We build palletizing cells for food, drink and building-material plants, and sell them from a catalogue. We need our own four-axis palletizing robot arm for them, about 300 a year.

1. Carry 180 kg, gripper included, to a reach of 3,200 mm from the robot's vertical axis to the tool's axis. The tool face stays level everywhere.
2. Serve a 1,200 x 1,000 mm pallet, either way round, centred 2,000 mm from the robot's axis, with the tool face anywhere from 150 to 2,100 mm above the floor. Pallets may stand at any bearing round the robot, with no blind sector.
3. Turn at 105°/s about each of the three main axes and at 300°/s at the tool.
4. Weigh no more than 1,200 kg. Riggers lift it in one piece by crane.
5. Stand on our floor plates: eight M24 bolts on an 804 mm circle, in pairs 10° either side of four square axes, and two 20 mm pins 810 mm apart on one of those axes.
6. Take tools to ISO 9409-1-125-6-M10, with 6 bar air through a 10 mm hose and a four-core bus at the wrist.
7. Run from our cabinet: 400 V, three amplifiers of 14 A (35 A peak) and one of 5 A (14 A peak), 24 V brake outputs, RS-422 for positions, and one size 16 B power plug.
8. Hold its load when power fails. Mechanical stops must halt each main axis at full speed and load; parts of a stop may be spent in doing so.
9. Let a fitter zero every axis on site with our dial gauge, whose holder has an M20x1 thread.
10. Work three shifts indoors, at 5 to 40 °C, in cardboard dust.
11. Cost no more than €32,000 in parts and assembly.

The designer's answer:

**What 180 kg at 3.2 m asks**

The payload weighs 180 x 9.81 = 1,766 N. On a forearm of 1,300 mm that is 2.3 kN m at the elbow drive, and about 2.95 with the arm's own weight. At the shoulder, payload and arm together ask an estimated 5.35 kN m. About the vertical axis, a full-speed swing at full reach stores about 4.5 kJ in arm and payload, which some stop must swallow.

The lengths follow from the reach: 350 mm from the vertical axis to the shoulder, 1,270 for the link arm, 1,300 for the forearm and 305 from the wrist pivot to the tool axis. Stretched straight, that makes 3,225 mm.

**Keeping the load level with four amplifiers**

The cabinet has four amplifiers, and three main axes and the tool take them all. A fifth motor at the wrist would have to hold at least 1,766 N x 0.305 m = 539 N m, and would need another amplifier, brake and reducer. Two parallelograms do the job without power. A levelling rod beside the link arm holds a bell crank level at the elbow, and an upper rod carries that attitude on to the wrist.

The wrist puts about 730 N m into them. The upper rod works on a lever of 305 mm, which shrinks to 305 x sin 16° = 84 mm with the forearm 22° above level, so it holds 8.7 kN. I allow twice that in a stop.

**Where the elbow motor sits**

A motor and reducer at the elbow weigh about 86 kg and would add 86 x 9.81 x 1.27 = 1,070 N m at the shoulder. I put them in the column instead, facing the shoulder drive. A 535 mm crank and a push rod work an equal tail behind the elbow.

The price is range. The linkage nears a dead point at both ends, so the elbow bends only from 15° to 155°. At 15° the reach is 350 + 2,548 + 305 = 3,203 mm; a wrist 15 mm shorter would miss the 3,200 by 12.

The rod also runs 239 mm beside the reducers' main bearings, which bear 11 kN m of tilt in normal running. The controller therefore holds the rod to 46 kN. That leaves full elbow torque from 18° to 140° of bend, and 46 kN x 0.535 m x sin 14° = 5.95 kN m at 155°, where holding the load takes about 2.7.

**Drives against their loads**

The three main axes share one 6 kW motor of 28 N m, 70 at peak. Shoulder and elbow share one 201:1 reducer. Buying alike serves the cost aim.

- Vertical axis: 37 x 125/24 = 193:1 gives 4,590 N m lasting and 11,470 peak at 85% efficiency. At full reach that means full speed in half a second at best. The motor turns at 3,370 rpm of its 3,600.
- Shoulder: the case is held and the motor rides with the arm, so the ratio is 200:1, for 4,760 N m. Alone, that falls short of the 5,350 asked.
- Elbow: 4,780 N m against 2,950.
- Tool: 71:1 gives 420 N m, with the motor at 3,550 rpm of its 4,000.

A hydraulic cylinder with two nitrogen accumulators makes up the shoulder's deficit. Its annulus of 1,159 mm² at 150 bar pulls 17.4 kN. With the link arm level it acts 177 mm from the shoulder's axis, so it gives 3.1 kN m and leaves the motor about 2.3 kN m. A larger shoulder motor would have needed a larger amplifier.

**A column with two cheeks**

The shoulder and elbow reducers sit in two cheeks 400 mm apart, with the crank and cylinder between them. Each cheek is a closed box with walls of 10 to 12 mm, and a box beam joins the two under the shoulder. Open cheeks would be easier to core but would twist under side loads.

Base and column are ductile iron, which is stiff and cheap to cast. It is also where the mass goes: their two groups, with the drives in them, make 844 kg.

**Light links at 300 a year**

Link arm, crank, push rod, levelling rod, bell crank, forearm and wrist are sand-cast A356. A carbon-fibre forearm would be lighter, but the cast one weighs only 42 kg with its bearings, so even a weightless one would not bring the robot down to 1,200 kg. The cost aim settles it.

Sand casting suits this volume. It asks for about 1 to 1.5° of draft on most faces, 3 mm of stock on machined faces, and windows through which cores stand and are emptied. The upper rod's tube is sawn from box section. The linkage's pins are turned from 42CrMo4 and their bearing seats ground. Covers and plates are laser-cut, which needs no tools.

**A full circle, and a stop past it**

A fixed stop would leave a blind sector the width of its own parts. Here a pin on the column drags a sliding dog 164 mm along a track on the base. Dog and pin take up 94 mm, so 70 mm is left over, or nearly 11° at a radius of about 373 mm. The axis thus turns ±185°.

In an overrun the 50 mm pin bends. At 9.4 kN m it takes 4.5 kJ in about 27° and is then renewed. That leaves out the motor's rotor and the gear pair; their energy has to be added, and the pin resized if need be. Polyurethane buffers of 80 x 80 mm stop the shoulder and elbow. They take 1.8 kJ each, against 1.6 from the shoulder and 1.3 from the elbow. Under the sinking forearm, one only 50 mm long would give about 8° more range but take just 1.1 kJ. With the full length the forearm stops at 110° below level; the pallet needs 101°.

**Cables through the turning joints**

The vertical axis's motor is set to one side and drives a hollow reducer through a gear pair, so the cables rise through the middle. They hang 0.93 m between clamps and twist 185/0.93 = 199° a metre. A motor on the axis would have forced them outside. Lines for the wrist run inside the link arm, loop past the elbow in a corrugated hose and hang beside the forearm. At the rear, one box holds the plug, air union and resolver board.

**Building and servicing it**

The base gets its stop and guide tube, then the column with the first reducer. The elbow reducer follows, then the crank, bolted on through the near cheek's empty bore, then the shoulder reducer, link arm and counterbalance. The forearm and the bell crank with its rods go onto the elbow axle. Push rod and wrist come next, and harness and covers last.

Motors come off outward or upward, but the shoulder's and the elbow's only with the arm propped, as their brakes go with them. Each axis has a threaded cartridge with a sprung pin; the dial gauge screws onto it and finds a notch in the next link. Apart from four short leads in the rear box, the harness is one piece and is changed whole.

**Check against the brief**

1. Payload: holding torques are within the lasting ratings; strength and life to be tested. Reach: met, at 3,203 mm. Level tool: met by geometry; tilt from sag and bearing play to be tested.
2. Pallet: met. The forearm needs 20° above level to 101° below, and has 22° and 110°. The tool face rises to 2,402 mm at most, so taller stacks need a pedestal. All bearings: met, with 370°.
3. Speeds: ratios and motor speeds allow them, but the main motors give their 28 N m only to 2,000 rpm, and the tool's its 7 to 2,800; speed under load and cycle time to be tested.
4. Mass: missed, at about 1,367 kg, 14% over. Most of the 167 kg would have to come out of base and column, at the cost of stiffness; can your floor and crane take 1,367 kg instead? Lifting: planned with the arm folded to one set pose, by three removable M20 eyebolts of 1,200 kg each and a lifting cross; each eyebolt's share has to be worked out, and the new elbow buffer may bar that pose.
5. Floor plates: met, with eight M24 holes on 804 mm and two pin holes 810 mm apart.
6. Tool face, air and bus: met, with six M10 on 125 mm, a 10 mm hose and a four-core cable.
7. Cabinet: met; the motors take 14 A and 5 A, at peak 35 A and 14 A, through one 16 B plug, and positions go by RS-422.
8. Holding: every motor has a spring-applied brake; to be tested. Stops: not met in the weak case, otherwise to be tested, the vertical axis's once its energy is summed in full. The weak case is a full-speed blow at 155° of bend, which may put 133 kN into a push rod sized for 92. Link arm, push rod and reducers must then be inspected. The buffer on the link arm that stops the elbow's folding must meet the forearm sooner and give further, until no blow puts over 92 kN into the rod; its stroke has to be worked out. The pallet needs 146° of bend, but the lifting pose uses 150° and may have to change; the robot's balance on its eyebolts must then be worked out again.
9. Zeroing: met on all four axes, by M20x1 threads.
10. Duty: bearings are sealed; life, and running at 5 and 40 °C, to be tested. The hose loop at the elbow bends to about 83 mm where I would like 106, so it would wear first; its length and clamps must change.
11. Cost: not costed; parts and assembly must be priced against the €32,000. The cast forearm, shared motors and reducers, and unpowered levelling serve it.

**Still open**

The model below has none of these changes yet.

- Before release: the buffer that stops the elbow's folding, the lifting pose and eyebolt loads, the vertical stop's energy, the hose loop, and the price.
- Before release, from the buyer: an answer on the mass.

design.py (build123d, millimetres) builds the pieces and their assembly, and ends with product, the parts list, where each made piece names the folder of its shop programs. Its other words: bodies: what moves as one, the first standing still; joins: how the copies of a body hold; joints: a tree, each at 0 in the pose drawn; stops: copies that meet at the end of a range; loops: pins that close a linkage; couples: gears, screws, belts and cables; followers: pushed along until they touch; springs: their two ends; order: each copy with the way it comes from, and how far; show: about six seconds of the product at work; stands: false if it is held, hung or bolted down; mounted: what a wall, door or bench holds; pushed: stays until it is moved on; carries: the load of its use; yearly: how many are made in a year; spec: the ratings, loads, sizes and flows of such a product; drives: what moves each axis; tools: tool points with their payload; unit: two parts of one bought reducer or screw; harnesses: wires and cables with their ends, holds and runs, cut to length; tolerances: datums, sizes and fits that matter, by piece. Part 1 of 5:

FILE: design.py
"""Four-axis palletizing robot: 180 kg, 3,200 mm reach, push-rod elbow, wrist kept level by two parallelograms."""

import math
from dataclasses import dataclass
from functools import cache

from build123d import *


# ---------------------------------------------------------------- axes and pose
# Each link is built about its first pin: x along it, y across the robot (+y is the far side).
SHOULDER = (350, 910)  # A2 and A3: out from A1, above the floor
LINK_L = 1270
FORE_L = 1300
TAIL_L, TAIL_ANGLE = 535, 169  # the forearm's tail, and the drive crank
REAR_L, REAR_ANGLE = 355, 145  # rod anchor, and the bell crank's rear lever
FRONT_L, FRONT_ANGLE = 305, 38  # the bell crank's front lever, and the wrist's
HAND_X, HAND_Z = 305, -265  # tool face, from the pitch pin
BASE_TURN, LINK_ANGLE, FORE_ANGLE = 12, 68, -33
A1_LIMIT, LINK_LIMITS, FORE_LIMITS, A4_LIMIT = 185, (0, 129), (-110, 22), 350

# ---------------------------------------------------------------- shop sizes
DRAFT = 1.5
STOCK = 3  # left on cast faces that are machined
EDGE_BREAK = 0.35  # on cut edges that a hand can meet
PLAY = 0.04  # off a pilot or pin that slides into its H7 bore
WIDE_PLAY = 0.25  # on the reducers' large pilots that centre no motor, in iron and steel, which the mill circles
CLOSE_PLAY = 0.02  # off each spigot between a motor and its reducer, whose bore is gauged on the machine: an input gear runs 0.03 off centre at most
SHAFT_PRESS = 0.02  # a bearing ring on its shaft, m5
PIN_PRESS = {10: 0.02, 20: 0.03}  # a locating pin's shank, p6 in H7
PRESS = {90: 0.06, 150: 0.1}  # an outer ring in aluminium, which is warmed to 120 C for it; it grips up to 80 C
LEAD_IN = 1
# The pilot centres each link on its reducer, and a diamond pin clocks it. The head bears on two lands only, so its hole may lie 0.12 nearer the axis or further out
DOWEL_D, DOWEL_SHANK, DOWEL_HEAD, DOWEL_LAND, DOWEL_WAIST = 10, 14, 6, 1.5, 7
PITCH = {3: 0.5, 4: 0.7, 5: 0.8, 6: 1, 8: 1.25, 10: 1.5, 12: 1.75, 16: 2, 20: 2.5}
CLEAR = {4: 4.5, 5: 5.5, 6: 6.6, 8: 9, 10: 11, 12: 13.5, 16: 17.5, 20: 22, 24: 26}
CAP_HEAD = {4: (7, 3), 5: (8.5, 4), 6: (10, 5), 8: (13, 6), 10: (16, 8), 12: (18, 10), 16: (24, 14), 20: (30, 17)}  # head, key
SINK = {6: 13.5, 8: 18}  # ISO 10642
WASHER = {8: (16, 1.6), 12: (24, 2.5), 16: (30, 3)}
ON_FACE = (Align.CENTER, Align.CENTER, Align.MIN)
UNDER_FACE = (Align.CENTER, Align.CENTER, Align.MAX)


def polar(radius, angle, centre=(0, 0)):
    return (centre[0] + radius * math.cos(math.radians(angle)), centre[1] + radius * math.sin(math.radians(angle)))


def circle_of(pcd, count, start=0):
    return tuple(polar(pcd / 2, start + 360 * k / count) for k in range(count))


def corners_of(x, y, centre=(0, 0)):
    return tuple((centre[0] + i * x / 2, centre[1] + j * y / 2) for i, j in ((1, 1), (-1, 1), (-1, -1), (1, -1)))


def near(point, y):
    """The plane at (x, z) and y that faces the near side."""
    return Plane((point[0], y, point[1]), (1, 0, 0), (0, -1, 0))


def far(point, y):
    return Plane((point[0], y, point[1]), (1, 0, 0), (0, 1, 0))


def up(point, z):
    """The plane at (x, y) and z that faces up."""
    return Plane((*point, z), (1, 0, 0), (0, 0, 1))


def down(point, z):
    return Plane((*point, z), (1, 0, 0), (0, 0, -1))


def edgewise(point, y, angle):
    """The plane at (x, z) and y that faces this way in the side view."""
    x, z = polar(1, angle)
    return Plane((point[0], y, point[1]), (0, 1, 0), (x, 0, z))


def sideways(point, z, angle):
    """The plane at (x, y) and z that faces this way in the plan."""
    return Plane((*point, z), (0, 0, 1), (*polar(1, angle), 0))


ORIGIN = (0, 0)
LINK_END, FORE_END = (LINK_L, 0), (FORE_L, 0)
TAIL = polar(TAIL_L, TAIL_ANGLE)
REAR_PIN = polar(REAR_L, REAR_ANGLE)
FRONT_PIN = polar(FRONT_L, FRONT_ANGLE)
ANCHOR = polar(REAR_L, REAR_ANGLE, SHOULDER)
ELBOW = polar(LINK_L, LINK_ANGLE, SHOULDER)
WRIST = polar(FORE_L, FORE_ANGLE, ELBOW)


# ---------------------------------------------------------------- sketch and solid helpers
def eye(centre, radius):
    """In an outline: a round end about this centre."""
    return (*centre, radius, "eye")


def outline(corners, inset=0):
    """A face of lines and tangent arcs through corners (x, y), (x, y, radius) or eye(), anticlockwise."""
    circles = [(Vector(c[0], c[1]), c[2] if len(c) == 4 else 0) for c in corners]
    headings = [math.atan2((b - a).Y, (b - a).X) + math.asin((ra - rb) / (b - a).length) for (a, ra), (b, rb) in zip(circles, circles[1:] + circles[:1])]

    def right(heading):
        return Vector(math.sin(heading), -math.cos(heading))

    arcs = []
    for k, (corner, (centre, radius)) in enumerate(zip(corners, circles)):
        come, turn = headings[k - 1], (headings[k] - headings[k - 1]) % math.tau
        if len(corner) == 3:
            turn = (turn + math.pi) % math.tau - math.pi
            radius = math.copysign(corner[2], turn)
            centre = centre - right(come + turn / 2) * (radius / math.cos(turn / 2))
        arcs.append([centre + right(come + turn * f) * (radius - inset) for f in (0, 0.5, 1)] if radius else [centre])
    edges = []
    for arc, following in zip(arcs, arcs[1:] + arcs[:1]):
        if len(arc) == 3:
            edges.append(Edge.make_three_point_arc(*arc))
        edges.append(Edge.make_line(arc[-1], following[0]))
    return Face(Wire(edges))


def oblong(x0, x1, y0, y1, radius):
    return [(x0, y0, radius), (x1, y0, radius), (x1, y1, radius), (x0, y1, radius)]


def block(corners, height, edge=0, inset=0, slope=DRAFT):
    """An outline drawn up from z = 0 with draft, its top edge rounded."""
    with BuildPart() as body:
        extrude(outline(corners, inset), height, dir=(0, 0, 1))
        draft(body.faces().filter_by(Plane.XY, reverse=True), Plane.XY, slope)
        if edge:
            fillet(body.faces().sort_by(Axis.Z)[-1].edges(), edge)
    return body.part.solid()


def slab(corners, y0, y1, edge=0, inset=0, slope=DRAFT):
    """A side outline (x, z) drawn across the robot from y0 to y1."""
    body = block(corners, abs(y1 - y0), edge, inset, slope)
    return near(ORIGIN, y0) * (body if y1 < y0 else body.mirror(Plane.XY))


def across(corners, half, edge=0, inset=0):
    """A side outline drawn both ways from the middle plane."""
    return slab(corners, 0, -half, edge, inset) + slab(corners, 0, half, edge, inset)


def prism(corners, y0, y1):
    """A side outline drawn across the robot without draft."""
    return Solid.extrude(near(ORIGIN, y0) * outline(corners), (0, y1 - y0, 0))


def profile(corners):
    """A half section (radius, z), for revolving about Z."""
    return Plane.XZ * outline(corners)


def rod(plane, d, z0, z1):
    return Solid.make_cylinder(d / 2, z1 - z0, plane.offset(z0))


def boss(plane, d, height, slope=3):
    """A drafted round pad whose top, d across, lies in the plane."""
    return Solid.make_cone(d / 2 + height * math.tan(math.radians(slope)), d / 2, height, plane.offset(-height))


def tube_section(bore, outside, length, edge=0.5):
    a, b = bore / 2, outside / 2
    return [(a + edge, 0), (b - edge, 0), (b, edge), (b, length - edge), (b - edge, length), (a + edge, length), (a, length - edge), (a, edge)]


# ---------------------------------------------------------------- machined features
@dataclass(frozen=True)
class Seat:
    """A round face, recess or bore, cut from `above` the plane to `depth` under it. A fit is finished to IT7 and has a lead-in."""

    name: str
    plane: Plane
    d: float
    depth: float = 0
    above: float = 0
    island: float = 0
    fit: bool = False

    def tools(self):
        cut = rod(self.plane, self.d, -self.depth, self.above)
        if self.island:
            return [cut - rod(self.plane, self.island, -self.depth, self.above)]
        if self.fit:
            return [cut + Solid.make_cone(self.d / 2, self.d / 2 + LEAD_IN, LEAD_IN, self.plane.offset(-LEAD_IN))]
        return [cut]


@dataclass(frozen=True)
class Flat:
    """A milled rectangle with the cutter's corners; with `rim`, the rectangle stays and that much round it goes."""

    name: str
    plane: Plane
    length: float
    width: float
    depth: float = 0
    above: float = 0
    radius: float = 10
    rim: float = 0

    def tools(self):
        def prism(more):
            x, y = self.length / 2 + more, self.width / 2 + more
            return self.plane.offset(-self.depth) * Solid.extrude(outline(oblong(-x, x, -y, y, self.radius + more)), (0, 0, self.depth + self.above))

        return [prism(self.rim) - prism(0) if self.rim else prism(0)]


@dataclass(frozen=True)
class Holes:
    """A pattern of holes: "drill", "ream" or "tap". A blind thread is drilled three pitches deeper."""

    name: str
    plane: Plane
    points: tuple
    d: float
    depth: float
    how: str = "drill"
    through: bool = False
    fine: float = 0
    sink: float = 0
    counterbore: tuple = ()

    @property
    def pitch(self):
        return self.fine or PITCH[self.d]

    def places(self, lift=0):
        return [self.plane.location * Pos(x, y, lift) for x, y in self.points]

    def tools(self):
        r, side = self.d / 2, []
        if self.how == "tap" and not self.through:
            side = [(r - self.pitch / 2, -self.depth - 3 * self.pitch), (r - self.pitch / 2, -self.depth)]
        side.append((r, -self.depth))
        if self.sink:
            side += [(r, r - self.sink / 2), (self.sink / 2, 0)]
        elif self.counterbore:
            side += [(r, -self.counterbore[1]), (self.counterbore[0] / 2, -self.counterbore[1])]
        tool = Solid.revolve(profile([(0, side[0][1]), *side, (side[-1][0], 0.5), (0, 0.5)]), 360, Axis.Z)
        return [place * tool for place in self.places()]


def machine(*features):
    """Cuts the features from the part that is being built."""
    add([tool for feature in features for tool in feature.tools()], mode=Mode.SUBTRACT)


def blend(solids, radius=3, mode=Mode.ADD):
    """Joins solids to the part that is being built, with a fillet where they meet it."""
    add(solids, mode=mode)
    fillet(edges(Select.NEW), radius)


def turned(section, *features):
    with BuildPart() as piece:
        revolve(profile(section), Axis.Z)
        if features:
            machine(*features)
    return piece.part


# ---------------------------------------------------------------- bought units
# Reducers, motors and cylinder have the rounded sizes of their class, not those of one catalogue number
@dataclass(frozen=True)
class Reducer:
    """A cycloidal reducer. z = 0 is the seat of its case, and the motor is toward +z; each pair is from, to."""

    case_d: float
    case_z: tuple
    flange_d: float
    flange_z: tuple
    case_holes: tuple
    case_screw: int
    carrier_d: float
    carrier_z: tuple
    carrier_holes: tuple
    carrier_screw: int
    disc_z: tuple
    input_d: float
    crank_r: float
    bearing: tuple
    dowel: tuple
    bore: float = 0


BASE_GEAR = Reducer(460, (-60, 48), 540, (-30, 0), circle_of(505, 24), 12, 400, (-75, 85), circle_of(340, 16), 16, (-18, 22), 138, 128, (400, 436, 26), polar(170, 101.25), 112)
ARM_GEAR = Reducer(310, (-70, 40), 375, (0, 30), circle_of(345, 18), 12, 260, (-80, 55), circle_of(205, 12, 15), 16, (-37, -5), 50, 68, (260, 290, 20), (102.5, 0))
WRIST_GEAR = Reducer(165, (-110, 7), 210, (-110, 0), circle_of(190, 12, 15), 8, 130, (-118, 12), circle_of(102, 12, 15), 10, (-72, -44), 24, 35, (130, 152, 16), (28, 0))


@dataclass(frozen=True)
class Motor:
    """A servo motor. z = 0 is its flange face, and the shaft points to -z."""

    frame: float
    length: float
    cap: float
    flange: float
    pilot: float
    holes: tuple
    screw: int
    shaft: tuple
    key: tuple  # DIN 6885: width, its back from the axis
    shaft_screw: int
    bearing: tuple
    sockets: tuple  # mouths: power, resolver
    plug_way: tuple


MAIN_MOTOR = Motor(194, 300, 40, 16, 180, circle_of(215, 4, 45), 12, (32, 58), (10, 19), 12, (35, 72, 17), ((121, 35, 240), (121, -35, 240)), (0, 0, -1))
WRIST_MOTOR = Motor(130, 200, 35, 12, 110, circle_of(145, 4, 45), 8, (22, 45), (6, 13.5), 8, (25, 52, 15), ((85, -20, 172), (85, -20, 132)), (0, 1, 0))

PIVOT_BEARING = (50, 90, 28)  # BS2-2210-2RS: C0 108 kN, and A3's peak torque puts 46 kN on it
PINION_BEARING = (50, 90, 20)  # 6210-2RS
WHEEL_BEARING = (140, 175, 18)  # 61828-2RS
ROD_BEARING = (40, 80, 30.2)  # 3208-2RS
ELBOW_BEARING = (100, 150, 32)  # 32020 X
BELL_BEARING = (85, 150, 28)  # 6217-2RS C4
ELBOW_SEAL = (115, 150, 12)
TUBE_SEAL = (110, 130, 12)
HUB_SEAL = (260, 290, 16)  # in the open end of the A2 reducer's case, as its motor flange turns with the link arm
KM8, KM10, KM17, KM20 = (40, 58, 9), (50, 70, 11), (85, 110, 16), (100, 130, 18)  # DIN 981 locknuts
MB17, MB20, TAB_WASHER_T = (119, 102, 10, 39), (142, 120, 12, 46.5), 1.75  # DIN 5406: outside, root of the teeth, width of the inner tab, its tip from the axis
# At full speed and load A2 brings 1.6 kJ to a stop and A3 1.3, rotors included. A buffer takes 1.8 kJ at half its length, with 90 kN at the end.
BUFFER, BUFFER_STUD = (80, 80), (12, 18)  # diameter, length; sized by that energy
# The heel's buffer halts the forearm before the upper rod meets the elbow axle or the wrist motor meets the forearm.
PLUG_THREAD = (16, 1.5)  # DIN 908
GAUGE_THREAD, GAUGE_REACH = 10, 19  # a gauge cartridge: its thread, and from its seat to the link that passes it
CABLE_BUSH = 50  # its hole
HOSE_HOLDER = (54, 50, 88)  # bore, height of its middle, screw spacing
TRUNK_HOLDER = (28, 36, 68)
BRANCH_HOLDER = (22, 30, 58)
MOTOR_HOLDER = (14, 30, 48)

# ---------------------------------------------------------------- pivots that several links share
FORK_IN, FORK_OUT = 85, 125  # the forks round the forearm
FORK_BORE, HEAD_T, NUT_RECESS = 60, 8, (78, 13)
BIG_HEAD, SMALL_HEAD = 130, 98
HEAD_SCREWS = circle_of(79, 4, 45)
STUB_D, STUB_HEAD, LEVER_T = 50, 98, 50
ROD_Y, EYE_T, EYE_LIP = 167.5, 55, 4  # the plane of both levelling rods
CAP_D, CAP_T, CAP_SCREWS = 124, 6, circle_of(102, 4, 45)
ABUTMENT = 4  # the shoulder behind an outer ring


def pair(spacing):
    return ((0, spacing / 2), (0, -spacing / 2))


def fork_cuts(pin, outside, head_d, wall=FORK_OUT - FORK_IN, far_side=0):
    """Both cheeks of a fork: the pin's head is sunk in the near one, its nut in the far one."""
    head, nut = near(pin, HEAD_T - outside), far(pin, outside - NUT_RECESS[1])
    return [
        Seat("pin head recess", head, head_d + 3, above=HEAD_T + 1),
        Seat("pin bore", head, FORK_BORE, wall - HEAD_T + 1, fit=True),
        Holes("pin head screws", head, HEAD_SCREWS, 6, 15, "tap"),
        Seat("nut recess", nut, NUT_RECESS[0], above=NUT_RECESS[1] + far_side + 1),
        Seat("sleeve bore", nut, FORK_BORE, wall - NUT_RECESS[1] + 1, fit=True),
    ]


def bearing_cuts(pin, half, pad_d, d, depth, middle=0):
    """A faced pad and a bearing seat on each side, and between them the bore that holds the spacer on the axis until its pin comes."""
    return [
        cut for side in (near(pin, middle - half), far(pin, middle + half)) for cut in (
            Seat("boss face", side, pad_d + 8, above=STOCK + 1),
            Seat("bearing seat", side, d - PRESS[d], depth, fit=True),
            Seat("spacer bore", side.offset(-depth), d - 2 * ABUTMENT, half - depth + 0.5),
        )
    ]


def stub_cuts(plane, length, above):
    """The seat of a flanged stub pin."""
    return [
        Seat("stub pin face", plane, STUB_HEAD + 3, above=above),
        Seat("stub pin bore", plane, STUB_D, length + 1, fit=True),
        Holes("stub pin screws", plane, HEAD_SCREWS, 6, 15, "tap", through=length <= 15),
    ]


def eye_cuts(pin):
    """A rod's eye: the bearing goes in from the near side, against a lip."""
    mouth, back = near(pin, -EYE_T / 2), far(pin, EYE_T / 2)
    return [
        Seat("cap face", mouth, CAP_D + 12, above=STOCK + 1),
        Seat("bearing seat", mouth, ROD_BEARING[1], EYE_T - EYE_LIP, fit=True),
        Holes("cap screws", mouth, CAP_SCREWS, 6, 17, "tap"),
        Seat("back face", back, CAP_D + 12, above=STOCK + 1),
        Seat("lip", back, 72, EYE_LIP + 1),
    ]


def cored(pin, d, y0, y1, parting=0):
    """A round core across the robot, with its prints; it is widest at the parting."""
    def radius(y):
        return d / 2 - abs(y - parting) * math.tan(math.radians(1))

    section = [(0, y0), (radius(y0), y0), (d / 2, parting), (radius(y1), y1), (0, y1)]
    return far(pin, 0) * Solid.revolve(profile(section), 360, Axis.Z)


def oil_port(plane, depth, points=(ORIGIN,)):
    return Holes("oil port", plane, points, PLUG_THREAD[0], depth, "tap", through=True, fine=PLUG_THREAD[1])


def dowel_hole(plane, gear, depth):
    return Holes("dowel hole", plane, (gear.dowel,), DOWEL_D, depth, "ream", through=True)


def buffer_seat(plane):
    return Holes("buffer stud", plane, (ORIGIN,), BUFFER_STUD[0], BUFFER_STUD[1] + 3, "tap")


def gauge_port(plane, wall):
    """An axis is mastered where the cartridge's pin, pushed by the gauge, sinks deepest into the notch of the next link."""
    return Holes("gauge cartridge", plane, (ORIGIN,), GAUGE_THREAD, wall, "tap", through=True)


def gauge_notch(plane):
    return Holes("gauge notch", plane.offset(1.5), (ORIGIN,), 3, 6, sink=10)


# ================================================================ base
FOOT_R, FOOT_TIP, FOOT_T = 440, 115, 26
BASE_TOP, DECK_UNDER, TRUNK_ROOF, TRUNK_TOP = 295, 200, 285, 372
A1_SEAT = 300  # the column's underside
A1_FLOOR = A1_SEAT + BASE_GEAR.carrier_z[0]
PILOT_DEPTH = 5
TUBE_COLLAR, TUBE_RING = (120, 8), (117, 2)
STOP_ANGLE, STOP_R, STOP_Z, STOP_FOOT = -45, 372, 232, (124, 76)
STOP_DOWEL = (16, 40)
BOX_FACE = Plane((-345, 0, 275), (0, -1, 0), (-1, 0, 0))
BOX_SCREWS = Holes("connector box screws", BOX_FACE, corners_of(238, 124), 6, 17, "tap")
STOP_FACE = Plane((*polar(STOP_R, STOP_ANGLE), STOP_Z), (*polar(1, STOP_ANGLE + 90), 0), (0, 0, 1))
STOP_SCREWS = Holes("stop block screws", STOP_FACE, circle_of(72, 2), 20, 37, "tap")
ANCHOR_BOLTS = tuple(polar(402, 90 * k + side) for k in range(4) for side in (-10, 10))
A1_CARRIER_SCREWS = Holes("carrier screws", down(ORIGIN, DECK_UNDER), BASE_GEAR.carrier_holes, CLEAR[16], A1_FLOOR - DECK_UNDER, through=True)
A1_DOWEL = dowel_hole(A1_CARRIER_SCREWS.plane, BASE_GEAR, A1_CARRIER_SCREWS.depth)
DRAIN_WAY, DRAIN_Z, DRAIN_FACE = (33, 138), 210, 305  # from under the reducer, through the deck, to a plug on the far side
A1_DRAIN = Holes("drain port", far((DRAIN_WAY[0], DRAIN_Z), DRAIN_FACE), (ORIGIN,), PLUG_THREAD[0], 15, "tap", fine=PLUG_THREAD[1])
A1_NOTCH = (324, 368)  # on the column's skirt: radius, height
A1_GAUGE = gauge_port(sideways((-A1_NOTCH[0] - GAUGE_REACH, 0), A1_NOTCH[1], 180), 12)
FLOOR_D, FLOOR_T, FLOOR_Z = 680, 1, 6  # the sheet that shuts the cables' room
FLOOR_SCREWS = Holes("floor screws", down(ORIGIN, FLOOR_Z), circle_of(FLOOR_D - 20, 8, 22.5), 6, 11, "tap")
BASE_CLAMP = Holes("cable holder screws", down((-222, 0), 86), pair(TRUNK_HOLDER[2]), 6, 15, "tap")
BASE_EARTH = Holes("earth screw", BOX_FACE, ((-85, 52),), 6, 15, "tap")
BASE_DRAFT = 1.1
HAND_HOLE, HAND_HOLE_Y, BASE_COVER = (160, 96), 315, (208, 120)  # to the cables
HAND_HOLE_FACE = Plane(Pos(0, HAND_HOLE_Y, 10) * Rot(BASE_DRAFT - 90, 0, 0) * Pos(0, -114))
BASE_COVER_SCREWS = Holes("cover screws", HAND_HOLE_FACE, corners_of(186, 98), 6, 13, "tap")
BASE_CUTS = [
    Seat("sole", down(ORIGIN, 0), 2 * FOOT_R + 50, above=STOCK + 1),
    Seat("screw face", down(ORIGIN, DECK_UNDER), 380, above=STOCK + 1),
    Holes("anchor holes for M24", down(ORIGIN, 0), ANCHOR_BOLTS, 25, FOOT_T, through=True),
    Holes("locating pin holes", down(ORIGIN, 0), pair(810), 20, FOOT_T, "ream", through=True),
    A1_CARRIER_SCREWS,
    A1_DOWEL,
    Seat("floor recess", down(ORIGIN, 0), FLOOR_D + 2, FLOOR_Z),
    FLOOR_SCREWS,
    BASE_CLAMP,
    Seat("carrier pad", up(ORIGIN, A1_FLOOR + PILOT_DEPTH), 450, above=STOCK + 1),
    Seat("carrier pilot", up(ORIGIN, A1_FLOOR + PILOT_DEPTH), BASE_GEAR.carrier_d + WIDE_PLAY - CLOSE_PLAY, PILOT_DEPTH, fit=True),
    Seat("guide tube seat", up(ORIGIN, A1_FLOOR), *TUBE_COLLAR, fit=True),
    *[Seat("washer face", up(bolt, FOOT_T - 2), 48, above=8) for bolt in ANCHOR_BOLTS],
    Holes("drain way", up(DRAIN_WAY, A1_FLOOR), (ORIGIN,), 10, A1_FLOOR - DRAIN_Z),
    Flat("stop pad", STOP_FACE, STOP_FOOT[0] + 24, STOP_FOOT[1] + 14, above=STOCK + 1),
    STOP_SCREWS,
    Holes("stop dowel", STOP_FACE, (ORIGIN,), STOP_DOWEL[0], STOP_DOWEL[1] / 2, "ream"),
    Flat("connector box face", Plane(BOX_FACE.location * Pos(0, 18)), 330, 198, above=12),
    Seat("gauge face", A1_GAUGE.plane, 24, above=3),
    A1_GAUGE,
    BOX_SCREWS,
    BASE_EARTH,
    BASE_COVER_SCREWS,
    Seat("plug face", A1_DRAIN.plane, 28, above=STOCK + 2),
    A1_DRAIN,
    Holes("drain gallery", A1_DRAIN.plane, (ORIGIN,), 13, DRAIN_FACE - DRAIN_WAY[1] + 6),
    *[Holes("weep hole", sideways(polar(305, angle), 220, angle), (ORIGIN,), 9, 28, through=True) for angle in (45, 120)],
]


@cache
def base_skin():
    r, tip, half, out = FOOT_R, FOOT_TIP, STOP_FOOT[0] / 2 + 4, STOP_R + STOP_FOOT[1] / 2 + 2
    foot = [(x, y, 30) for x, y in ((r, -tip), (r, tip), (tip, r), (-tip, r), (-r, tip), (-r, -tip), (-tip, -r), (tip, -r))]
    with BuildPart() as skin:
        with Locations((0, 0, -STOCK)):
            add(block(foot, FOOT_T + STOCK, edge=6, slope=3))
        revolve(profile([(0, 10), (368, 10), (366, FOOT_T + 2), (308, 44, 50), (302, BASE_TOP, 4), (0, BASE_TOP)]), Axis.Z)
        add(Pos(0, 0, 10) * block(oblong(-356, -200, -162, 162, 26), TRUNK_TOP - 10, edge=4, slope=BASE_DRAFT))  # cable trunk
        add(Pos(0, 0, 360) * block(oblong(-349, -320, -22, 22, 5), 26, edge=4))  # gauge lug
        blend(Rot(0, 0, STOP_ANGLE) * Pos(0, 0, 10) * block(oblong(250, out, -half, half, 18), STOP_Z + STOCK - 10, slope=BASE_DRAFT))  # stop pillar
        add(Rot(0, 0, STOP_ANGLE) * Pos(0, 0, -STOCK) * block(oblong(250, out + 8, -half - 12, half + 12, 26), FOOT_T - 4, edge=6, slope=3))
        add(Pos(0, 0, 10) * block(oblong(-122, 122, 250, HAND_HOLE_Y, 14), 182, edge=4, slope=BASE_DRAFT))
        pad = A1_FLOOR + PILOT_DEPTH + STOCK
        well = [(0, pad), (218, pad), (221, 218), (224, 215), (280, 215), (286, 221), (289, BASE_TOP + 2), (331, BASE_TOP + 2), (334, 400), (0, 400)]
        revolve(profile(well), Axis.Z, mode=Mode.SUBTRACT)
        hood = [(227, 200), (300, 200), (300, BASE_TOP + 2), (278, BASE_TOP + 2), (277, 265), (227, 215)]
        add(Solid.revolve(profile(hood), 64, Axis.Z).rotate(Axis.Z, 148))  # parts the cable trunk from the reducer's well
        add(Pos(DRAIN_WAY[0], 0, 180) * block(oblong(-20, 20, 200, DRAIN_FACE + STOCK + 1, 6), 49, edge=3))
    return skin.part


@cache
def base_room():
    """Room for the cables, and their way up the trunk to the connector box"""
    roof = DECK_UNDER - STOCK
    with BuildPart() as room:
        revolve(profile([(0, -50), (316, -50), (318, -STOCK), (295, 40, 40), (291, roof - 12), (279, roof), (122, roof), (112, roof + 13, 6), (76, roof + 13, 6), (67, roof), (59, roof), (55, roof + 5), (53, 270), (0, 270)]), Axis.Z)
        drop = roof + 2 - BASE_CLAMP.plane.origin.Z
        add(BASE_CLAMP.plane.offset(-drop) * block(oblong(-14, 14, -44, 44, 8), drop), mode=Mode.SUBTRACT)
        with Locations((0, 0, 30)):
            add(block(oblong(-338, -228, -146, 146, 16), 160, edge=10))
            add(block(oblong(270, STOP_R + 26, -52, 52, 12), 150, edge=8).rotate(Axis.Z, STOP_ANGLE))
        under_hood = [(200, 140), (400, 140), (400, TRUNK_ROOF), (287, TRUNK_ROOF), (287, 261), (200, 174)]
        add(Pos(0, 0, 150) * block(oblong(-330, -226, -102, 102, 16), 160, slope=BASE_DRAFT) & Solid.revolve(profile(under_hood), 360, Axis.Z))
        add(Pos(0, 0, 210) * block(oblong(-390, -300, -96, 96, 8), TRUNK_ROOF - 210))
        with BuildSketch(HAND_HOLE_FACE.offset(20)):
            RectangleRounded(*HAND_HOLE, 25)
        extrude(amount=-70)
    return room.part


def make_base():
    with BuildPart() as base:
        add(base_skin())
        add(base_room(), mode=Mode.SUBTRACT)
        machine(*BASE_CUTS)
    return base.part


# ================================================================ column
CHEEK_IN, CHEEK_OUT, CHEEK_WALL, CHEEK_R, CHEEK_EDGE = 200, 300, 12, 306, 35
SKIRT_TOP, DECK_Z, HUB_TOP, TOWER_TOP = 455, 475, 545, 600
# Each cheek is a closed box, and a box beam joins them under the shoulder: 1,300 N across the tool at full reach moves it 1.2 mm.
INNER_WALL, BEAM_X, BEAM_TOP = 10, 150, 580
BEAM_EDGE = 44  # the counterbalance clears the beam's rear edge with the rear buffer squeezed to half
CORE_HOLES = {-1: [(235, 1160), (290, 523), (-90, 502)], 1: [(70, 900), (290, 523), (10, 502)]}  # in the near and far inner wall; the lowest drain them
CORE_HOLE_D = 56
GEAR_SEAT_Y = 260
MODULE, PINION_TEETH, WHEEL_TEETH, HELIX = 3, 24, 125, 16
FACE_MODULE = MODULE / math.cos(math.radians(HELIX))
A1_MOTOR_ANGLE = 126
A1_MOTOR = polar(FACE_MODULE * (PINION_TEETH + WHEEL_TEETH) / 2, A1_MOTOR_ANGLE)
PINION_BEARING_Z = 530
BALANCER_PIVOT, BALANCER_Y = (-200, 600), -145
A1_LUG, A1_LUG_Z = polar(STOP_R + 3, STOP_ANGLE + 180), 520
STOP_PIN_D, STOP_PIN_END = 50, 382
A2_STOP_ANGLE, A2_STOP_R = 244.5, 310
A2_GAUGE_AT = (105, 280)  # on the link arm; it stands over the notch when the arm is upright
A2_NOTCH = near((SHOULDER[0] - A2_GAUGE_AT[1], SHOULDER[1] + A2_GAUGE_AT[0]), -CHEEK_OUT - 3)
A2_STOP_FACE = Plane(near(polar(A2_STOP_R, A2_STOP_ANGLE, SHOULDER), 2 - CHEEK_OUT).location * Rot(0, 0, A2_STOP_ANGLE))
A2_STOP_SCREWS = Holes("buffer block screws", A2_STOP_FACE, corners_of(64, 140), 16, 29, "tap")
BLOCK_DOWEL = (20, 40)  # two take the blow, and the screws only its moment
BLOCK_DOWEL_POSITION = 0.03  # in column and block, both holes are finished by one tool in one holding, and gauged as a pair
A2_STOP_DOWELS = Holes("buffer block dowels", A2_STOP_FACE, pair(140), BLOCK_DOWEL[0], BLOCK_DOWEL[1] / 2, "ream")
COLUMN_SOLE = [(-310, SKIRT_TOP, 45), (350, SKIRT_TOP, 60)]
NEAR_CHEEK = [*COLUMN_SOLE, eye(SHOULDER, CHEEK_R), (190, 1245, 200), (-190, 815, 900), (-362, 545, 55)]
FAR_CHEEK = [*COLUMN_SOLE, eye(SHOULDER, CHEEK_R - 34), eye(ANCHOR, 71), (-8, 585, 30), (-388, 590, 45)]
CHEEK_WINDOW = [(-95, 635, 10), (68, 635, 30), (62, 755, 36), (-25, 690, 60), (-95, 668, 10)]
LASHING_EYE = (-372, 532)
CABLE_WINDOW = (290, 632)
COLUMN_BUSH = Seat("cable bush", far(CABLE_WINDOW, CHEEK_OUT), CABLE_BUSH, CHEEK_WALL + 1)
CHAMBER_FLOOR = A1_SEAT + BASE_GEAR.case_z[1]  # level with the reducer's rim, so that the oil runs off through it
HEEL_R, HEEL_Y, OVERRUN = 212, 146, 0.3  # the crank's second buffer, which lands so many degrees past the limit
LUG_AT, LUG_SEAT = (500, 47), 128  # the seat of its first one: x, y; z
ANVIL_T = 86  # behind the heel's buffer
MARK_ANGLE, MARK_R = 12, 262
MARK_SCREWS = Holes("zero plate screws", Plane(near(polar(MARK_R, MARK_ANGLE, SHOULDER), -CHEEK_OUT).location * Rot(0, 0, MARK_ANGLE)), ((-8, 16), (-8, -16)), 6, CHEEK_WALL + 1, "tap", through=True)
TRUNK_CLAMP = Holes("cable holder screws", up((225, 0), TOWER_TOP), pair(TRUNK_HOLDER[2]), 6, 15, "tap")
CHEEK_CLAMP = Holes("cable holder screws", far((70, 600), CHEEK_OUT), pair(MOTOR_HOLDER[2]), 6, CHEEK_WALL + 1, "tap", through=True)
A1_MOTOR_SCREWS = Holes("motor screws", up(A1_MOTOR, TOWER_TOP), MAIN_MOTOR.holes, 12, 23, "tap")
A1_CASE_SCREWS = Holes("case screws", down(ORIGIN, A1_SEAT), BASE_GEAR.case_holes, 12, 24, "tap")
A1_FILL = oil_port(up((40, 150), DECK_Z - 2), DECK_Z - 2 - SKIRT_TOP + 2)
A1_LEVEL = oil_port(far((0, 410), 324), 14)
A2_SEAT, A3_SEAT = near(SHOULDER, -GEAR_SEAT_Y), far(SHOULDER, GEAR_SEAT_Y)
A2_CASE_SCREWS, A3_CASE_SCREWS = (Holes("case screws", seat, ARM_GEAR.case_holes, 12, 25, "tap") for seat in (A2_SEAT, A3_SEAT))
ANCHOR_SEAT = far(ANCHOR, CHEEK_IN + LEVER_T)
BALANCER_SEAT = near(BALANCER_PIVOT, HEAD_T - CHEEK_OUT)
# The robot hangs from a lifting cross by three DIN 580 M20 eyebolts, 1,200 kg each, which come out for work. With the link arm at 70 degrees and the forearm
# 80 below level, its centre of mass lies between them and 400 mm lower. The column alone hangs from the first two and the lashing eye
LIFTING_THREADS = [Holes("eyebolt thread", up((x, side * 232), z), (ORIGIN,), 20, 33, "tap") for x, side, z in ((280, -1, 1220), (130, 1, 1176), (380, 1, 1170))]
LIFTING_BOSSES = (125, 50, 65)  # each runs so far down inside its cheek, into a ring or boss that shares a riser with it
COLUMN_CUTS = [
    Seat("sole", down(ORIGIN, A1_SEAT), 650, above=STOCK + 1),
    Seat("A1 case pilot", down(ORIGIN, A1_SEAT), BASE_GEAR.case_d + WIDE_PLAY - CLOSE_PLAY, CHAMBER_FLOOR - A1_SEAT + 1, fit=True),
    Seat("gear bearing face", down(ORIGIN, SKIRT_TOP), 210, above=STOCK + 1),
    Seat("gear bearing seat", down(ORIGIN, SKIRT_TOP), WHEEL_BEARING[1], WHEEL_BEARING[2] + 0.3, fit=True),
    A1_CASE_SCREWS,
    *[cut for seat in (A2_SEAT, A3_SEAT) for cut in (Seat("case recess", seat, 392, above=41), Seat("case pilot", seat, ARM_GEAR.case_d + WIDE_PLAY - CLOSE_PLAY, 30, fit=True))],
    A2_CASE_SCREWS,
    A3_CASE_SCREWS,
    *stub_cuts(BALANCER_SEAT, CHEEK_OUT - CHEEK_IN - HEAD_T, HEAD_T + 1),
    *stub_cuts(ANCHOR_SEAT, LEVER_T, CHEEK_OUT - CHEEK_IN - LEVER_T + 1),
    Flat("buffer block pad", A2_STOP_FACE, 108, 188, above=3),
    A2_STOP_SCREWS,
    A2_STOP_DOWELS,
    Seat("notch pad", A2_NOTCH, 38, above=STOCK + 1),
    gauge_notch(A2_NOTCH),
    *[Seat("eyebolt seat", thread.plane, 46, above=10) for thread in LIFTING_THREADS],
    *LIFTING_THREADS,
    Holes("lashing hole", near(LASHING_EYE, -250), (ORIGIN,), 16, 60, through=True),
    Holes("range stop holes", near(SHOULDER, -CHEEK_OUT), tuple(polar(256, a) for a in (-45, -30, -15, 0)), 12, CHEEK_WALL + 1, "tap", through=True),
    MARK_SCREWS,
    Flat("anvil's corner", up((-82, A1_MOTOR[1] - 90), TOWER_TOP + 7), 66, 24, above=9),
    Flat("motor face", up((A1_MOTOR[0] - 2, A1_MOTOR[1] + 4), TOWER_TOP), 208, 212, above=7.5),
    Seat("motor pilot", up(A1_MOTOR, TOWER_TOP), MAIN_MOTOR.pilot, 6, fit=True),
    Seat("pinion bearing face", up(A1_MOTOR, PINION_BEARING_Z + 22), 110, above=STOCK + 1),
    Seat("pinion bearing seat", up(A1_MOTOR, PINION_BEARING_Z + 22), PINION_BEARING[1], 22, fit=True),
    A1_MOTOR_SCREWS,
    Seat("stop pin face", up(A1_LUG, TOWER_TOP), STOP_PIN_D + 14, above=8),
    Seat("stop pin bore", up(A1_LUG, TOWER_TOP), STOP_PIN_D, TOWER_TOP - A1_LUG_Z + 1, fit=True),
    Seat("seal face", up(ORIGIN, HUB_TOP), 140, above=STOCK + 1),
    Seat("plug face", A1_FILL.plane, 30, above=8),
    Seat("seal seat", up(ORIGIN, HUB_TOP), *TUBE_SEAL[1:], fit=True),
    Flat("cable holder pad", TRUNK_CLAMP.plane, 56, 120, above=STOCK + 1),
    TRUNK_CLAMP,
    A1_FILL,
    Seat("plug face", A1_LEVEL.plane, 28, above=STOCK + 1),
    A1_LEVEL,
    COLUMN_BUSH,
    CHEEK_CLAMP,
    gauge_notch(sideways((-A1_NOTCH[0], 0), A1_NOTCH[1], 180)),
]


def motor_tower():
    x, y = A1_MOTOR
    lug = slab(oblong(A1_LUG[0] - 50, x - 90, A1_LUG_Z - 2, TOWER_TOP + 5, 12), CHEEK_IN, A1_LUG[1] + 48, edge=6, slope=1)
    return [lug, slab(oblong(x - 102, x + 98, 465, TOWER_TOP + 7, 8), y - 98, y + 98, edge=4, slope=1)]


def anvils():
    """What the crank's two buffers land on, each square to its buffer"""
    sunk, raised = (Pos(SHOULDER[0], 0, SHOULDER[1]) * Rot(0, -limit - past - TAIL_ANGLE, 0) for limit, past in zip(FORE_LIMITS, (-OVERRUN, OVERRUN)))
    r, length, (x, y) = BUFFER[0] / 2, BUFFER[1], LUG_AT
    heel = [(-HEEL_R - r, length, 5), (r - HEEL_R, length, 5), (r - HEEL_R - 4, length + ANVIL_T, 12), (-HEEL_R - r + 12, length + ANVIL_T, 12)]
    top = LUG_SEAT + length
    face = [(p.X, p.Z) for p in ((raised * Pos(x + dx, 0, top + dz)).position for dx, dz in ((-r, 16), (-r, 0), (r, 0), (r, 16)))]
    middle = (face[1][0] + face[2][0]) / 2
    side = [(middle - 12, 468), (middle + 26, 468), (middle + 16, 555, 20), *face, (middle - 12, 550, 20)]
    plan = [eye((middle, y), r - 3), (middle + r - 3, y + 50), (middle - r + 3, y + 50)]
    return [sunk * slab(heel, CHEEK_IN + 45, HEEL_Y - r, edge=3, slope=0.5), prism(side, 0, y + 48) & Solid.extrude(outline(plan), (0, 0, 700))]


@cache
def column_skin():
    with BuildPart() as skin:
        add(slab(NEAR_CHEEK, 0, -CHEEK_OUT, CHEEK_EDGE, slope=1))
        add(slab(FAR_CHEEK, 0, CHEEK_OUT, CHEEK_EDGE, slope=1))
        skirt = [(0, A1_SEAT - STOCK), (306, A1_SEAT - STOCK), (326, 375, 60), (326, 437), (321, 443), (292, 446), (290, 473), (0, 473)]
        revolve(profile(skirt), Axis.Z)
        add([*motor_tower(), *anvils()])
        add(slab([eye(LASHING_EYE, 30), (-320, 502, 5), (-300, 585, 5)], -190, -250, edge=3))
        add(boss(A2_NOTCH.offset(STOCK), 28, 10))
    return skin.part


@cache
def column_room():
    """The gap between the cheeks, their hollow backs, and the gear chamber in the skirt."""
    inner = CHEEK_OUT - CHEEK_WALL
    gap = [(-460, 496, 20), (BEAM_X, 496, 20), (BEAM_X, BEAM_TOP, BEAM_EDGE), (446, BEAM_TOP, 12), (446, 500, 20), (740, 500, 20), (740, 1300, 20), (-460, 1300, 20)]
    with BuildPart() as room:
        add(slab(NEAR_CHEEK, 0, -inner, CHEEK_EDGE - CHEEK_WALL, CHEEK_WALL, slope=1))
        add(slab(FAR_CHEEK, 0, inner, CHEEK_EDGE - CHEEK_WALL, CHEEK_WALL, slope=1))
        with Locations((0, 0, DECK_Z)):
            Box(1200, 800, 100, align=UNDER_FACE, mode=Mode.SUBTRACT)
        bosses = [(far(SHOULDER, 10 - CHEEK_IN), 418), (near(SHOULDER, CHEEK_IN - 10), 418), (far(BALANCER_PIVOT, 10 - CHEEK_IN), 104), (near(ANCHOR, CHEEK_IN - 10), 132)]
        add([boss(plane, d, 105) for plane, d in bosses], mode=Mode.SUBTRACT)
        behind_block = [part for _, y in A2_STOP_DOWELS.points for part in ((oblong(-50, 50, y - 20, y + 20, 10), 42), (oblong(-110, 230, y - 8, y + 8, 3), 56))]  # two pads, each on a rib
        add([A2_STOP_FACE * block(plan, depth).mirror(Plane.XY) for plan, depth in behind_block], mode=Mode.SUBTRACT)
        add([prism(oblong(x, 700, 400, 1300, 0), side * CHEEK_IN, side * (CHEEK_IN + INNER_WALL)) for x, side in ((-400, -1), (A1_MOTOR[0], 1))], mode=Mode.SUBTRACT)
        beam = [(BEAM_X - 6, 470), (BEAM_X + INNER_WALL, 470), (BEAM_X + INNER_WALL, BEAM_TOP - INNER_WALL, BEAM_EDGE - INNER_WALL), (412, BEAM_TOP - INNER_WALL, 6), (412, 470), (520, 470), (520, 600), (BEAM_X, 600)]
        add(prism(beam, -CHEEK_IN, CHEEK_IN), mode=Mode.SUBTRACT)
        add(prism(gap, -CHEEK_IN, CHEEK_IN))
        add([*motor_tower(), boss(up(ORIGIN, HUB_TOP + STOCK), 160, 80), boss(up(ORIGIN, 494), 204, 24)], mode=Mode.SUBTRACT)
        add(anvils(), mode=Mode.SUBTRACT)
        add([rod(thread.plane, 54, -length, 20) for thread, length in zip(LIFTING_THREADS, LIFTING_BOSSES)], mode=Mode.SUBTRACT)
        with Locations((TRUNK_CLAMP.plane.origin.X, 0, BEAM_TOP - 5)):
            add(block(oblong(-10, 10, -48, 48, 8), TOWER_TOP + STOCK - BEAM_TOP + 5), mode=Mode.SUBTRACT)
        for seat in (A2_SEAT, A3_SEAT):
            add(seat * Solid.revolve(profile([(0, -70), (196, -70), (195, -43), (190, -38), (159, -37), (158, -28), (151, -24), (151, STOCK), (192, STOCK), (190, 80), (0, 80)]), 360, Axis.Z))
        add(boss(BALANCER_SEAT.offset(40), STUB_D - 12, 145, slope=1))
        add([boss(ANCHOR_SEAT.offset(80), STUB_HEAD - 6, 80 - STOCK, slope=1), boss(ANCHOR_SEAT.offset(10), STUB_D - 10, 70, slope=1)])
        add([slab(CHEEK_WINDOW, -270, -335), slab(CHEEK_WINDOW, -220, -190)])
        add([rod(far(hole, side * CHEEK_IN), CORE_HOLE_D, -15, 15) for side, holes in CORE_HOLES.items() for hole in holes])
        add([rod(sideways((BEAM_X, y), 502, 0), CORE_HOLE_D, -28, 15) for y in (-70, 70)])
        add([rod(far(CABLE_WINDOW, CHEEK_IN), 84, -15, 15), boss(far(CABLE_WINDOW, 335), CABLE_BUSH - 10, 65, slope=1)])
        bending_room = [(0, 447), (60, 447), (30, A1_LUG_Z), (21, A1_LUG_Z), (21, 630), (0, 630)]
        add(up(A1_LUG, 0) * Solid.revolve(profile(bending_room), 360, Axis.Z))
        sole = A1_SEAT - STOCK
        groove = [(296, sole), (301, sole + 29, 8), (276, sole + 29, 8), (274, sole)]  # evens the wall outside the reducer's flange
        chamber = [(0, sole - 60), (345, sole - 30), (345, sole), *groove, (226, sole), (226, CHAMBER_FLOOR), (300, CHAMBER_FLOOR + 1), (307, 355), (312, 375), (312, 425), (307, 430), (277, 433), (277, 449), (271, SKIRT_TOP)]
        hub = [(102, SKIRT_TOP), (99, SKIRT_TOP - STOCK), (84, SKIRT_TOP - STOCK), (82, 478), (63, 478), (58, 483), (58, 560), (0, 560)]
        revolve(profile([*chamber, *hub]), Axis.Z)
        web = PINION_BEARING_Z + 22 + STOCK
        pinion_way = [(0, 380), (52, 380), (52, 470), (78, 485), (78, 515), (73, 520), (42, 520), (42, web), (77, web), (82, web + 5), (84, 630), (0, 630)]
        add(up(A1_MOTOR, 0) * Solid.revolve(profile(pinion_way), 360, Axis.Z))
    return room.part


def make_column():
    with BuildPart() as column:
        add(column_skin())
        add(column_room(), mode=Mode.SUBTRACT)
        machine(*COLUMN_CUTS)
    return column.part


# ================================================================ link arm
# Sections at even steps from shoulder to elbow: outer face, inner face, front edge, rear edge.
LINK_ROWS = [
    (-452, -312, -250, 250),
    (-452, -312, -228, 240),
    (-448, -308, -191, 219),
    (-425, -283, -159, 208),
    (-380, -236, -142, 206),
    (-328, -180, -136, 204),
    (-286, -132, -138, 196),
    (-266, -108, -148, 181),
    (-262, -104, -160, 160),
]
# The push rod's crash force of 92 kN strains the box to 125 MPa, and holding 180 kg to 30; 1,300 N across the tool at full reach moves it 4.5 mm.
LINK_WALL, LINK_EDGE, LINK_CROWN = 16, 36, 2600
LINK_LINING = (8, 8, 8, 8, 7, 4, 1, 0, 0)  # at each section, so much more on the inner wall, which the push rod's force presses most
HUB_FACE = -GEAR_SEAT_Y - ARM_GEAR.carrier_z[1]
HUB_FLOOR, HUB_OPENING = -350, 398
HUB_PAD, HUB_PILOT = 410, 8  # the pad backs the whole floor, out to its wall
HEAD_FACE, HEAD_FLOOR = -105, -150
AXLE_FLANGE, AXLE_PILOT = 200, 95
HEAD_OPENING = [(1120, -88, 25), eye((LINK_L + 14, 6), 112), (1120, 112, 25)]
CABLE_ENTRY = [eye((664, 20), 32), eye((722, 20), 32)]
A2_CARRIER_SCREWS = Holes("carrier screws", near(ORIGIN, HUB_FLOOR), ARM_GEAR.carrier_holes, CLEAR[16], HUB_FACE - HUB_FLOOR, through=True)
A2_DOWEL = dowel_hole(A2_CARRIER_SCREWS.plane, ARM_GEAR, A2_CARRIER_SCREWS.depth)
A2_FLANGE_SCREWS = Holes("motor flange screws", near(ORIGIN, HUB_FLOOR + PILOT_DEPTH), ARM_GEAR.case_holes, 12, 22, "tap")
AXLE_SCREWS = Holes("axle screws", near(LINK_END, HEAD_FLOOR), circle_of(165, 10), CLEAR[12], HEAD_FACE - HEAD_FLOOR, through=True)
BOOT_SCREWS = Holes("hose boot screws", near((1156, -5), HEAD_FLOOR), pair(104), 8, 19, "tap")
BRACKET_HOLES = ((-24, 0), (24, 0))
LINK_BRACKET_SCREWS = Holes("cable bracket screws", far((445, 95), -274), BRACKET_HOLES, 8, 19, "tap")
A3_GAUGE_R, A3_GAUGE_Y, A3_GAUGE_WALL = 180, -146, 14
A3_GAUGE = gauge_port(near((LINK_L + A3_GAUGE_R, 0), A3_GAUGE_Y), A3_GAUGE_WALL)
LINK_BUSH = Seat("cable bush", far((580, 0), -240), CABLE_BUSH, 50)
HORN_X, HORN_Y, HORN_TOP = 824, -20, 20  # the forearm's belly and its tail each meet a buffer on this horn
HORN_FACES = [((818, -41), -60), ((830, 32), 72)]
ELBOW_BUFFERS = [buffer_seat(edgewise(seat, HORN_Y, angle)) for seat, angle in HORN_FACES]
HUB_BORE = 160  # the oil passes here; it is bored with the carrier's pilot, and the motor flange's spigot is cut true to it
WELL_WALL, WELL_BUSH = 16, edgewise(polar(HUB_OPENING / 2 + 1, -20), -400, 160)  # the wall round the hub's opening, and the A2 motor's leads through it
# Bulkheads in the bend, under the horn and at the head keep the box in shape. Each has a window for the cables: y, z, diameter
BULKHEAD_T, BULKHEADS = 14, {400: (-378, -20, 64), HORN_X: (-245, 10, 70), 1108: (-195, -5, 66)}
STOP_LUG, STOP_LUG_Y, STOP_LUG_TIP = (-25, 45), -366, 328  # from and to along the arm; its middle; its tip from the axis
A2_GAUGE = gauge_port(near(A2_GAUGE_AT, A2_NOTCH.origin.Y - GAUGE_REACH), 13)  # on a rib of its own, which no buffer strikes

LINK_CUTS = [
    Seat("hub face", far(ORIGIN, HUB_FACE + HUB_PILOT), HUB_PAD + 14, above=12),
    Seat("carrier pilot", far(ORIGIN, HUB_FACE + HUB_PILOT), ARM_GEAR.carrier_d, HUB_PILOT, fit=True),
    Seat("hub bore", far(ORIGIN, HUB_FACE), HUB_BORE, HUB_FACE - HUB_FLOOR + STOCK + 1, fit=True),
    Seat("axle seat", far(LINK_END, HEAD_FACE), AXLE_FLANGE + 2, above=8),
    Seat("axle pilot", far(LINK_END, HEAD_FACE), AXLE_PILOT, PILOT_DEPTH + 1, fit=True),
    Seat("bracket pad", LINK_BRACKET_SCREWS.plane, 118, above=8),
    LINK_BRACKET_SCREWS,
    Seat("hub floor", near(ORIGIN, HUB_FLOOR), 390, above=STOCK + 1),
    Seat("motor flange seat", near(ORIGIN, HUB_FLOOR), 390, PILOT_DEPTH, island=ARM_GEAR.case_d - CLOSE_PLAY),
    A2_CARRIER_SCREWS,
    A2_DOWEL,
    A2_FLANGE_SCREWS,
    Seat("head floor", near(LINK_END, HEAD_FLOOR), 190, above=STOCK + 1),
    Flat("hose boot pad", near((1170, -5), HEAD_FLOOR), 64, 128, above=STOCK + 1),
    AXLE_SCREWS,
    BOOT_SCREWS,
    Seat("gauge face", A3_GAUGE.plane, 28, above=38),
    A3_GAUGE,
    Flat("gauge lug's back", far((LINK_L + 192, 0), A3_GAUGE_Y + A3_GAUGE_WALL), 70, 96, above=22),
    Seat("bush face", LINK_BUSH.plane, 84, above=STOCK + 2),
    LINK_BUSH,
    Flat("horn's top", far((HORN_X, -8), HORN_TOP), 130, 150, above=2 * STOCK),
    *ELBOW_BUFFERS,
    Seat("gauge face", A2_GAUGE.plane, 26, above=16),
    A2_GAUGE,
]


def link_half_section(x, y0, y1, z, inset):
    """From the parting on the outer face, over the edge at z, to the parting on the inner face: both faces crowned."""
    way, r, crown, lean = math.copysign(1, z), LINK_EDGE - inset, LINK_CROWN - inset, math.radians(1)
    rise = math.asin((abs(z) - LINK_EDGE + crown * math.sin(lean)) / (crown - r))
    edges, tips = [], []
    for y, inward in ((y0 + inset, 1), (y1 - inset, -1)):
        face = [Vector(x, y + inward * crown * (math.cos(lean) - math.cos(a)), way * crown * (math.sin(a) - math.sin(lean))) for a in (lean, (lean + rise) / 2, rise)]
        corner = [face[2] + Vector(0, inward * r * (math.cos(rise) - math.cos(a)), way * r * (math.sin(a) - math.sin(rise))) for a in (rise, math.pi / 4, math.pi / 2)]
        edges += [Edge.make_three_point_arc(*face), Edge.make_three_point_arc(*corner)]
        tips.append(corner[2])
    return [*edges[:2], Edge.make_line(*tips), *edges[:1:-1]]


def link_body(inset=0, lining=(0,) * len(LINK_ROWS)):
    """The lofted arm with its round hub and head."""
    step = LINK_L / (len(LINK_ROWS) - 1)
    halves = [[link_half_section(k * step, y0, y1 - lining[k], z, inset) for z in (z1, z0)] for k, (y0, y1, z0, z1) in enumerate(LINK_ROWS)]
    arm = Solid.make_loft([Wire(rear + front) for rear, front in halves])
    faces = [face for face in arm.faces() if face.geom_type != GeomType.PLANE]
    faces += [Face.revolve(edge, 180, Axis((0, 0, 0), (0, -1, 0))) for edge in halves[0][0]]
    faces += [Face.revolve(edge, 180, Axis((LINK_L, 0, 0), (0, 1, 0))) for edge in halves[-1][0]]
    return Solid(Shell(faces)).fix()


def peaked(plane, d, height):
    """A round pad or print on the parting, its face peaked for draft."""
    gable = Plane.YZ.offset(-d) * outline([(-d, -height), (d, -height), (d, -d / 90), (0, d / 90), (-d, -d / 90)])
    return rod(plane, d, -height, d) & plane * Solid.extrude(gable, (2 * d, 0, 0))


def link_horn():
    (front, a), (rear, b) = HORN_FACES
    side = [polar(39, a - 90, front), polar(70, a + 90, front), polar(56, b - 90, rear), polar(48, b + 90, rear), (HORN_X - 41, 0)]
    root = Solid.extrude(Plane.YZ.offset(HORN_X - 60) * outline([(-200, -105), (-88, -18), (-88, 18), (-200, 105)]), (120, 0, 0))
    half = block(oblong(HORN_X - 50, HORN_X + 48, -198, HORN_TOP + STOCK, 8), 110, slope=1.2)
    return (prism(side, -200, 30) + root) & (half + half.mirror(Plane.XY))


@cache
def link_skin():
    with BuildPart() as skin:
        add(link_body())
        blend(peaked(far(ORIGIN, HUB_FACE + HUB_PILOT + STOCK), HUB_PAD, 30))
        blend(peaked(far(LINK_END, HEAD_FACE + STOCK), 230, 20))
        add(block([eye((335, -320), 6), (450, -305, 20), eye((560, -274), 6), (410, -268, 30)], 125))  # the bracket's pad runs out in slopes
        lug = Pos(0, 0, 195) * block(oblong(*STOP_LUG, STOP_LUG_Y - 42, STOP_LUG_Y + 40, 10), STOP_LUG_TIP - 195, edge=6)
        blend([lug, lug.mirror(Plane.XY)], 12)  # stop lugs
        x, y, z = A2_GAUGE.plane.origin
        add(Pos(x, y, 80) * block(oblong(-25, 25, -16, 16, 8), z + 18 - 80, edge=3, slope=1.1))  # gauge rib
        nose = profile([(0, 140), (42, 140), (11, 212, 9), (0, 213)])
        blend(Plane((LINK_L, -150, 0), (0, 1, 0), (1, 0, 0)) * Solid.revolve(nose, 360, Axis.Z))  # gauge lug
        add([link_horn(), peaked(LINK_BUSH.plane.offset(STOCK), 74, 34)])
    return skin.part


@cache
def link_room():
    with BuildPart() as room:
        add(link_body(LINK_WALL, LINK_LINING))
        add(rod(near(ORIGIN, 0), HUB_OPENING + 2 * WELL_WALL, 300, 460), mode=Mode.SUBTRACT)
        add([Pos(x, -280, 0) * Box(BULKHEAD_T, 400, 500, mode=Mode.PRIVATE) for x in BULKHEADS], mode=Mode.SUBTRACT)
        add(slab([(1104, -96, 5), eye(LINK_END, 116), (1104, 110, 5)], -110, HEAD_FLOOR - STOCK), mode=Mode.SUBTRACT)
        extrude(outline([(768, -222), (880, -182), (905, -130), (768, -130)]), 220, both=True, mode=Mode.SUBTRACT)  # the wall is doubled under the horn
        r = HUB_OPENING / 2
        add(near(ORIGIN, 0) * Solid.revolve(profile([(0, STOCK - HUB_FLOOR), (r, STOCK - HUB_FLOOR, 3), (r, 490), (0, 496)]), 360, Axis.Z))
        add([rod(sideways((x, y), z, 0), d, -BULKHEAD_T, BULKHEAD_T) for x, (y, z, d) in BULKHEADS.items()])
        add([rod(WELL_BUSH, CABLE_BUSH - 1, -30, 0), rod(WELL_BUSH, CABLE_BUSH + 16, 0, 10)])
        add(peaked(far(ORIGIN, -270), HUB_BORE - 2 * STOCK, 95))
        add(boss(far((HORN_X, -3), -115), 26, 110, slope=4))  # cores out the horn's root
        add(slab(HEAD_OPENING, -300, -215))
        add(slab(CABLE_ENTRY, -120, -275))
    return room.part


def make_link_arm():
    with BuildPart() as link:
        add(link_skin())
        add(link_room(), mode=Mode.SUBTRACT)
        machine(*LINK_CUTS)
    return link.part


# ================================================================ forearm
FORE_HALF, FORE_FACE, FORE_EDGE = 75, 80, 24
FORE_WALL = 8
FORE_WAIST = [(1000, 51, 500), (640, 122, 3000)]  # the back is hollow where the wrist motor nears it
FORE_OUTLINE = [eye(TAIL, 98), (-340, -2, 400), (-40, -158, 380), (400, -64, 1500), (850, -62, 4000), eye(FORE_END, 78), *FORE_WAIST, (40, 275, 1000), (-330, 252, 700)]
FORE_BOSSES = [(TAIL, 124, 76), (ORIGIN, 186, 136), (FORE_END, 124, 76)]  # pin, boss, cored bore
LOAD_PADS = [(-110, 288), (410, 204)]
FORE_WINDOWS = [(-280, 100), (330, 55), (850, 5)]  # core prints on the far side
COVER_HOLES = ((-68, 0), (68, 0))
COVER_SCREWS = [Holes("cover screws", far(window, FORE_HALF), COVER_HOLES, 5, FORE_WALL + 1, "tap", through=True) for window in FORE_WINDOWS]
FORE_BRACKET_SCREWS = Holes("hose bracket screws", near((285, 78), -FORE_FACE), BRACKET_HOLES, 8, 19, "tap")
PIVOT_DEPTH = 32
ELBOW_DEPTH = 45
BUFFER_RIBS = [(420, -70), (-429, 1)]  # behind the wall where it meets the elbow's buffers
NOTCH_POST = near((0, A3_GAUGE_R), A3_GAUGE_Y + GAUGE_REACH)
GREASE_PORTS = Holes("grease nipples", down(ORIGIN, -142), pair(44), 8, 8, "tap", fine=1)  # one to each elbow bearing
FORE_CUTS = [
    *bearing_cuts(TAIL, FORE_FACE, 124, PIVOT_BEARING[1], PIVOT_DEPTH),
    *bearing_cuts(ORIGIN, FORE_FACE, 186, ELBOW_BEARING[1], ELBOW_DEPTH),
    *bearing_cuts(FORE_END, FORE_FACE, 124, PIVOT_BEARING[1], PIVOT_DEPTH),
    Flat("bracket pad", FORE_BRACKET_SCREWS.plane, 104, 64, above=STOCK + 1),
    FORE_BRACKET_SCREWS,
    *COVER_SCREWS,
    *[Flat("load pad", up((x, 0), z), 70, 130, above=STOCK + 2) for x, z in LOAD_PADS],
    *[Holes("load pad holes", up((x, 0), z), pair(64), 8, 12, "tap") for x, z in LOAD_PADS],
    GREASE_PORTS,
    Holes("grease ways", GREASE_PORTS.plane, GREASE_PORTS.points, 6, 74, through=True),
    gauge_notch(NOTCH_POST),
]


@cache
def forearm_skin():
    with BuildPart() as skin:
        for side, facing in ((-1, near), (1, far)):
            add(slab(FORE_OUTLINE, 0, side * FORE_HALF, FORE_EDGE))
            blend([boss(facing(pin, side * (FORE_FACE + STOCK)), d, 25) for pin, d, _ in FORE_BOSSES])
        for x, z in LOAD_PADS:
            blend(across(oblong(x - 24, x + 24, z - 60, z + STOCK, 12), 52, edge=9))
        x, _, z = FORE_BRACKET_SCREWS.plane.origin
        blend(slab(oblong(x - 44, x + 44, z - 24, z + 24, 10), -FORE_HALF + 2, -FORE_FACE - STOCK, slope=5))
        blend(boss(NOTCH_POST, 26, 56))
        add(across(oblong(-16, 16, GREASE_PORTS.plane.origin.Z - 0.5, -100, 5), 36, edge=3))
    return skin.part
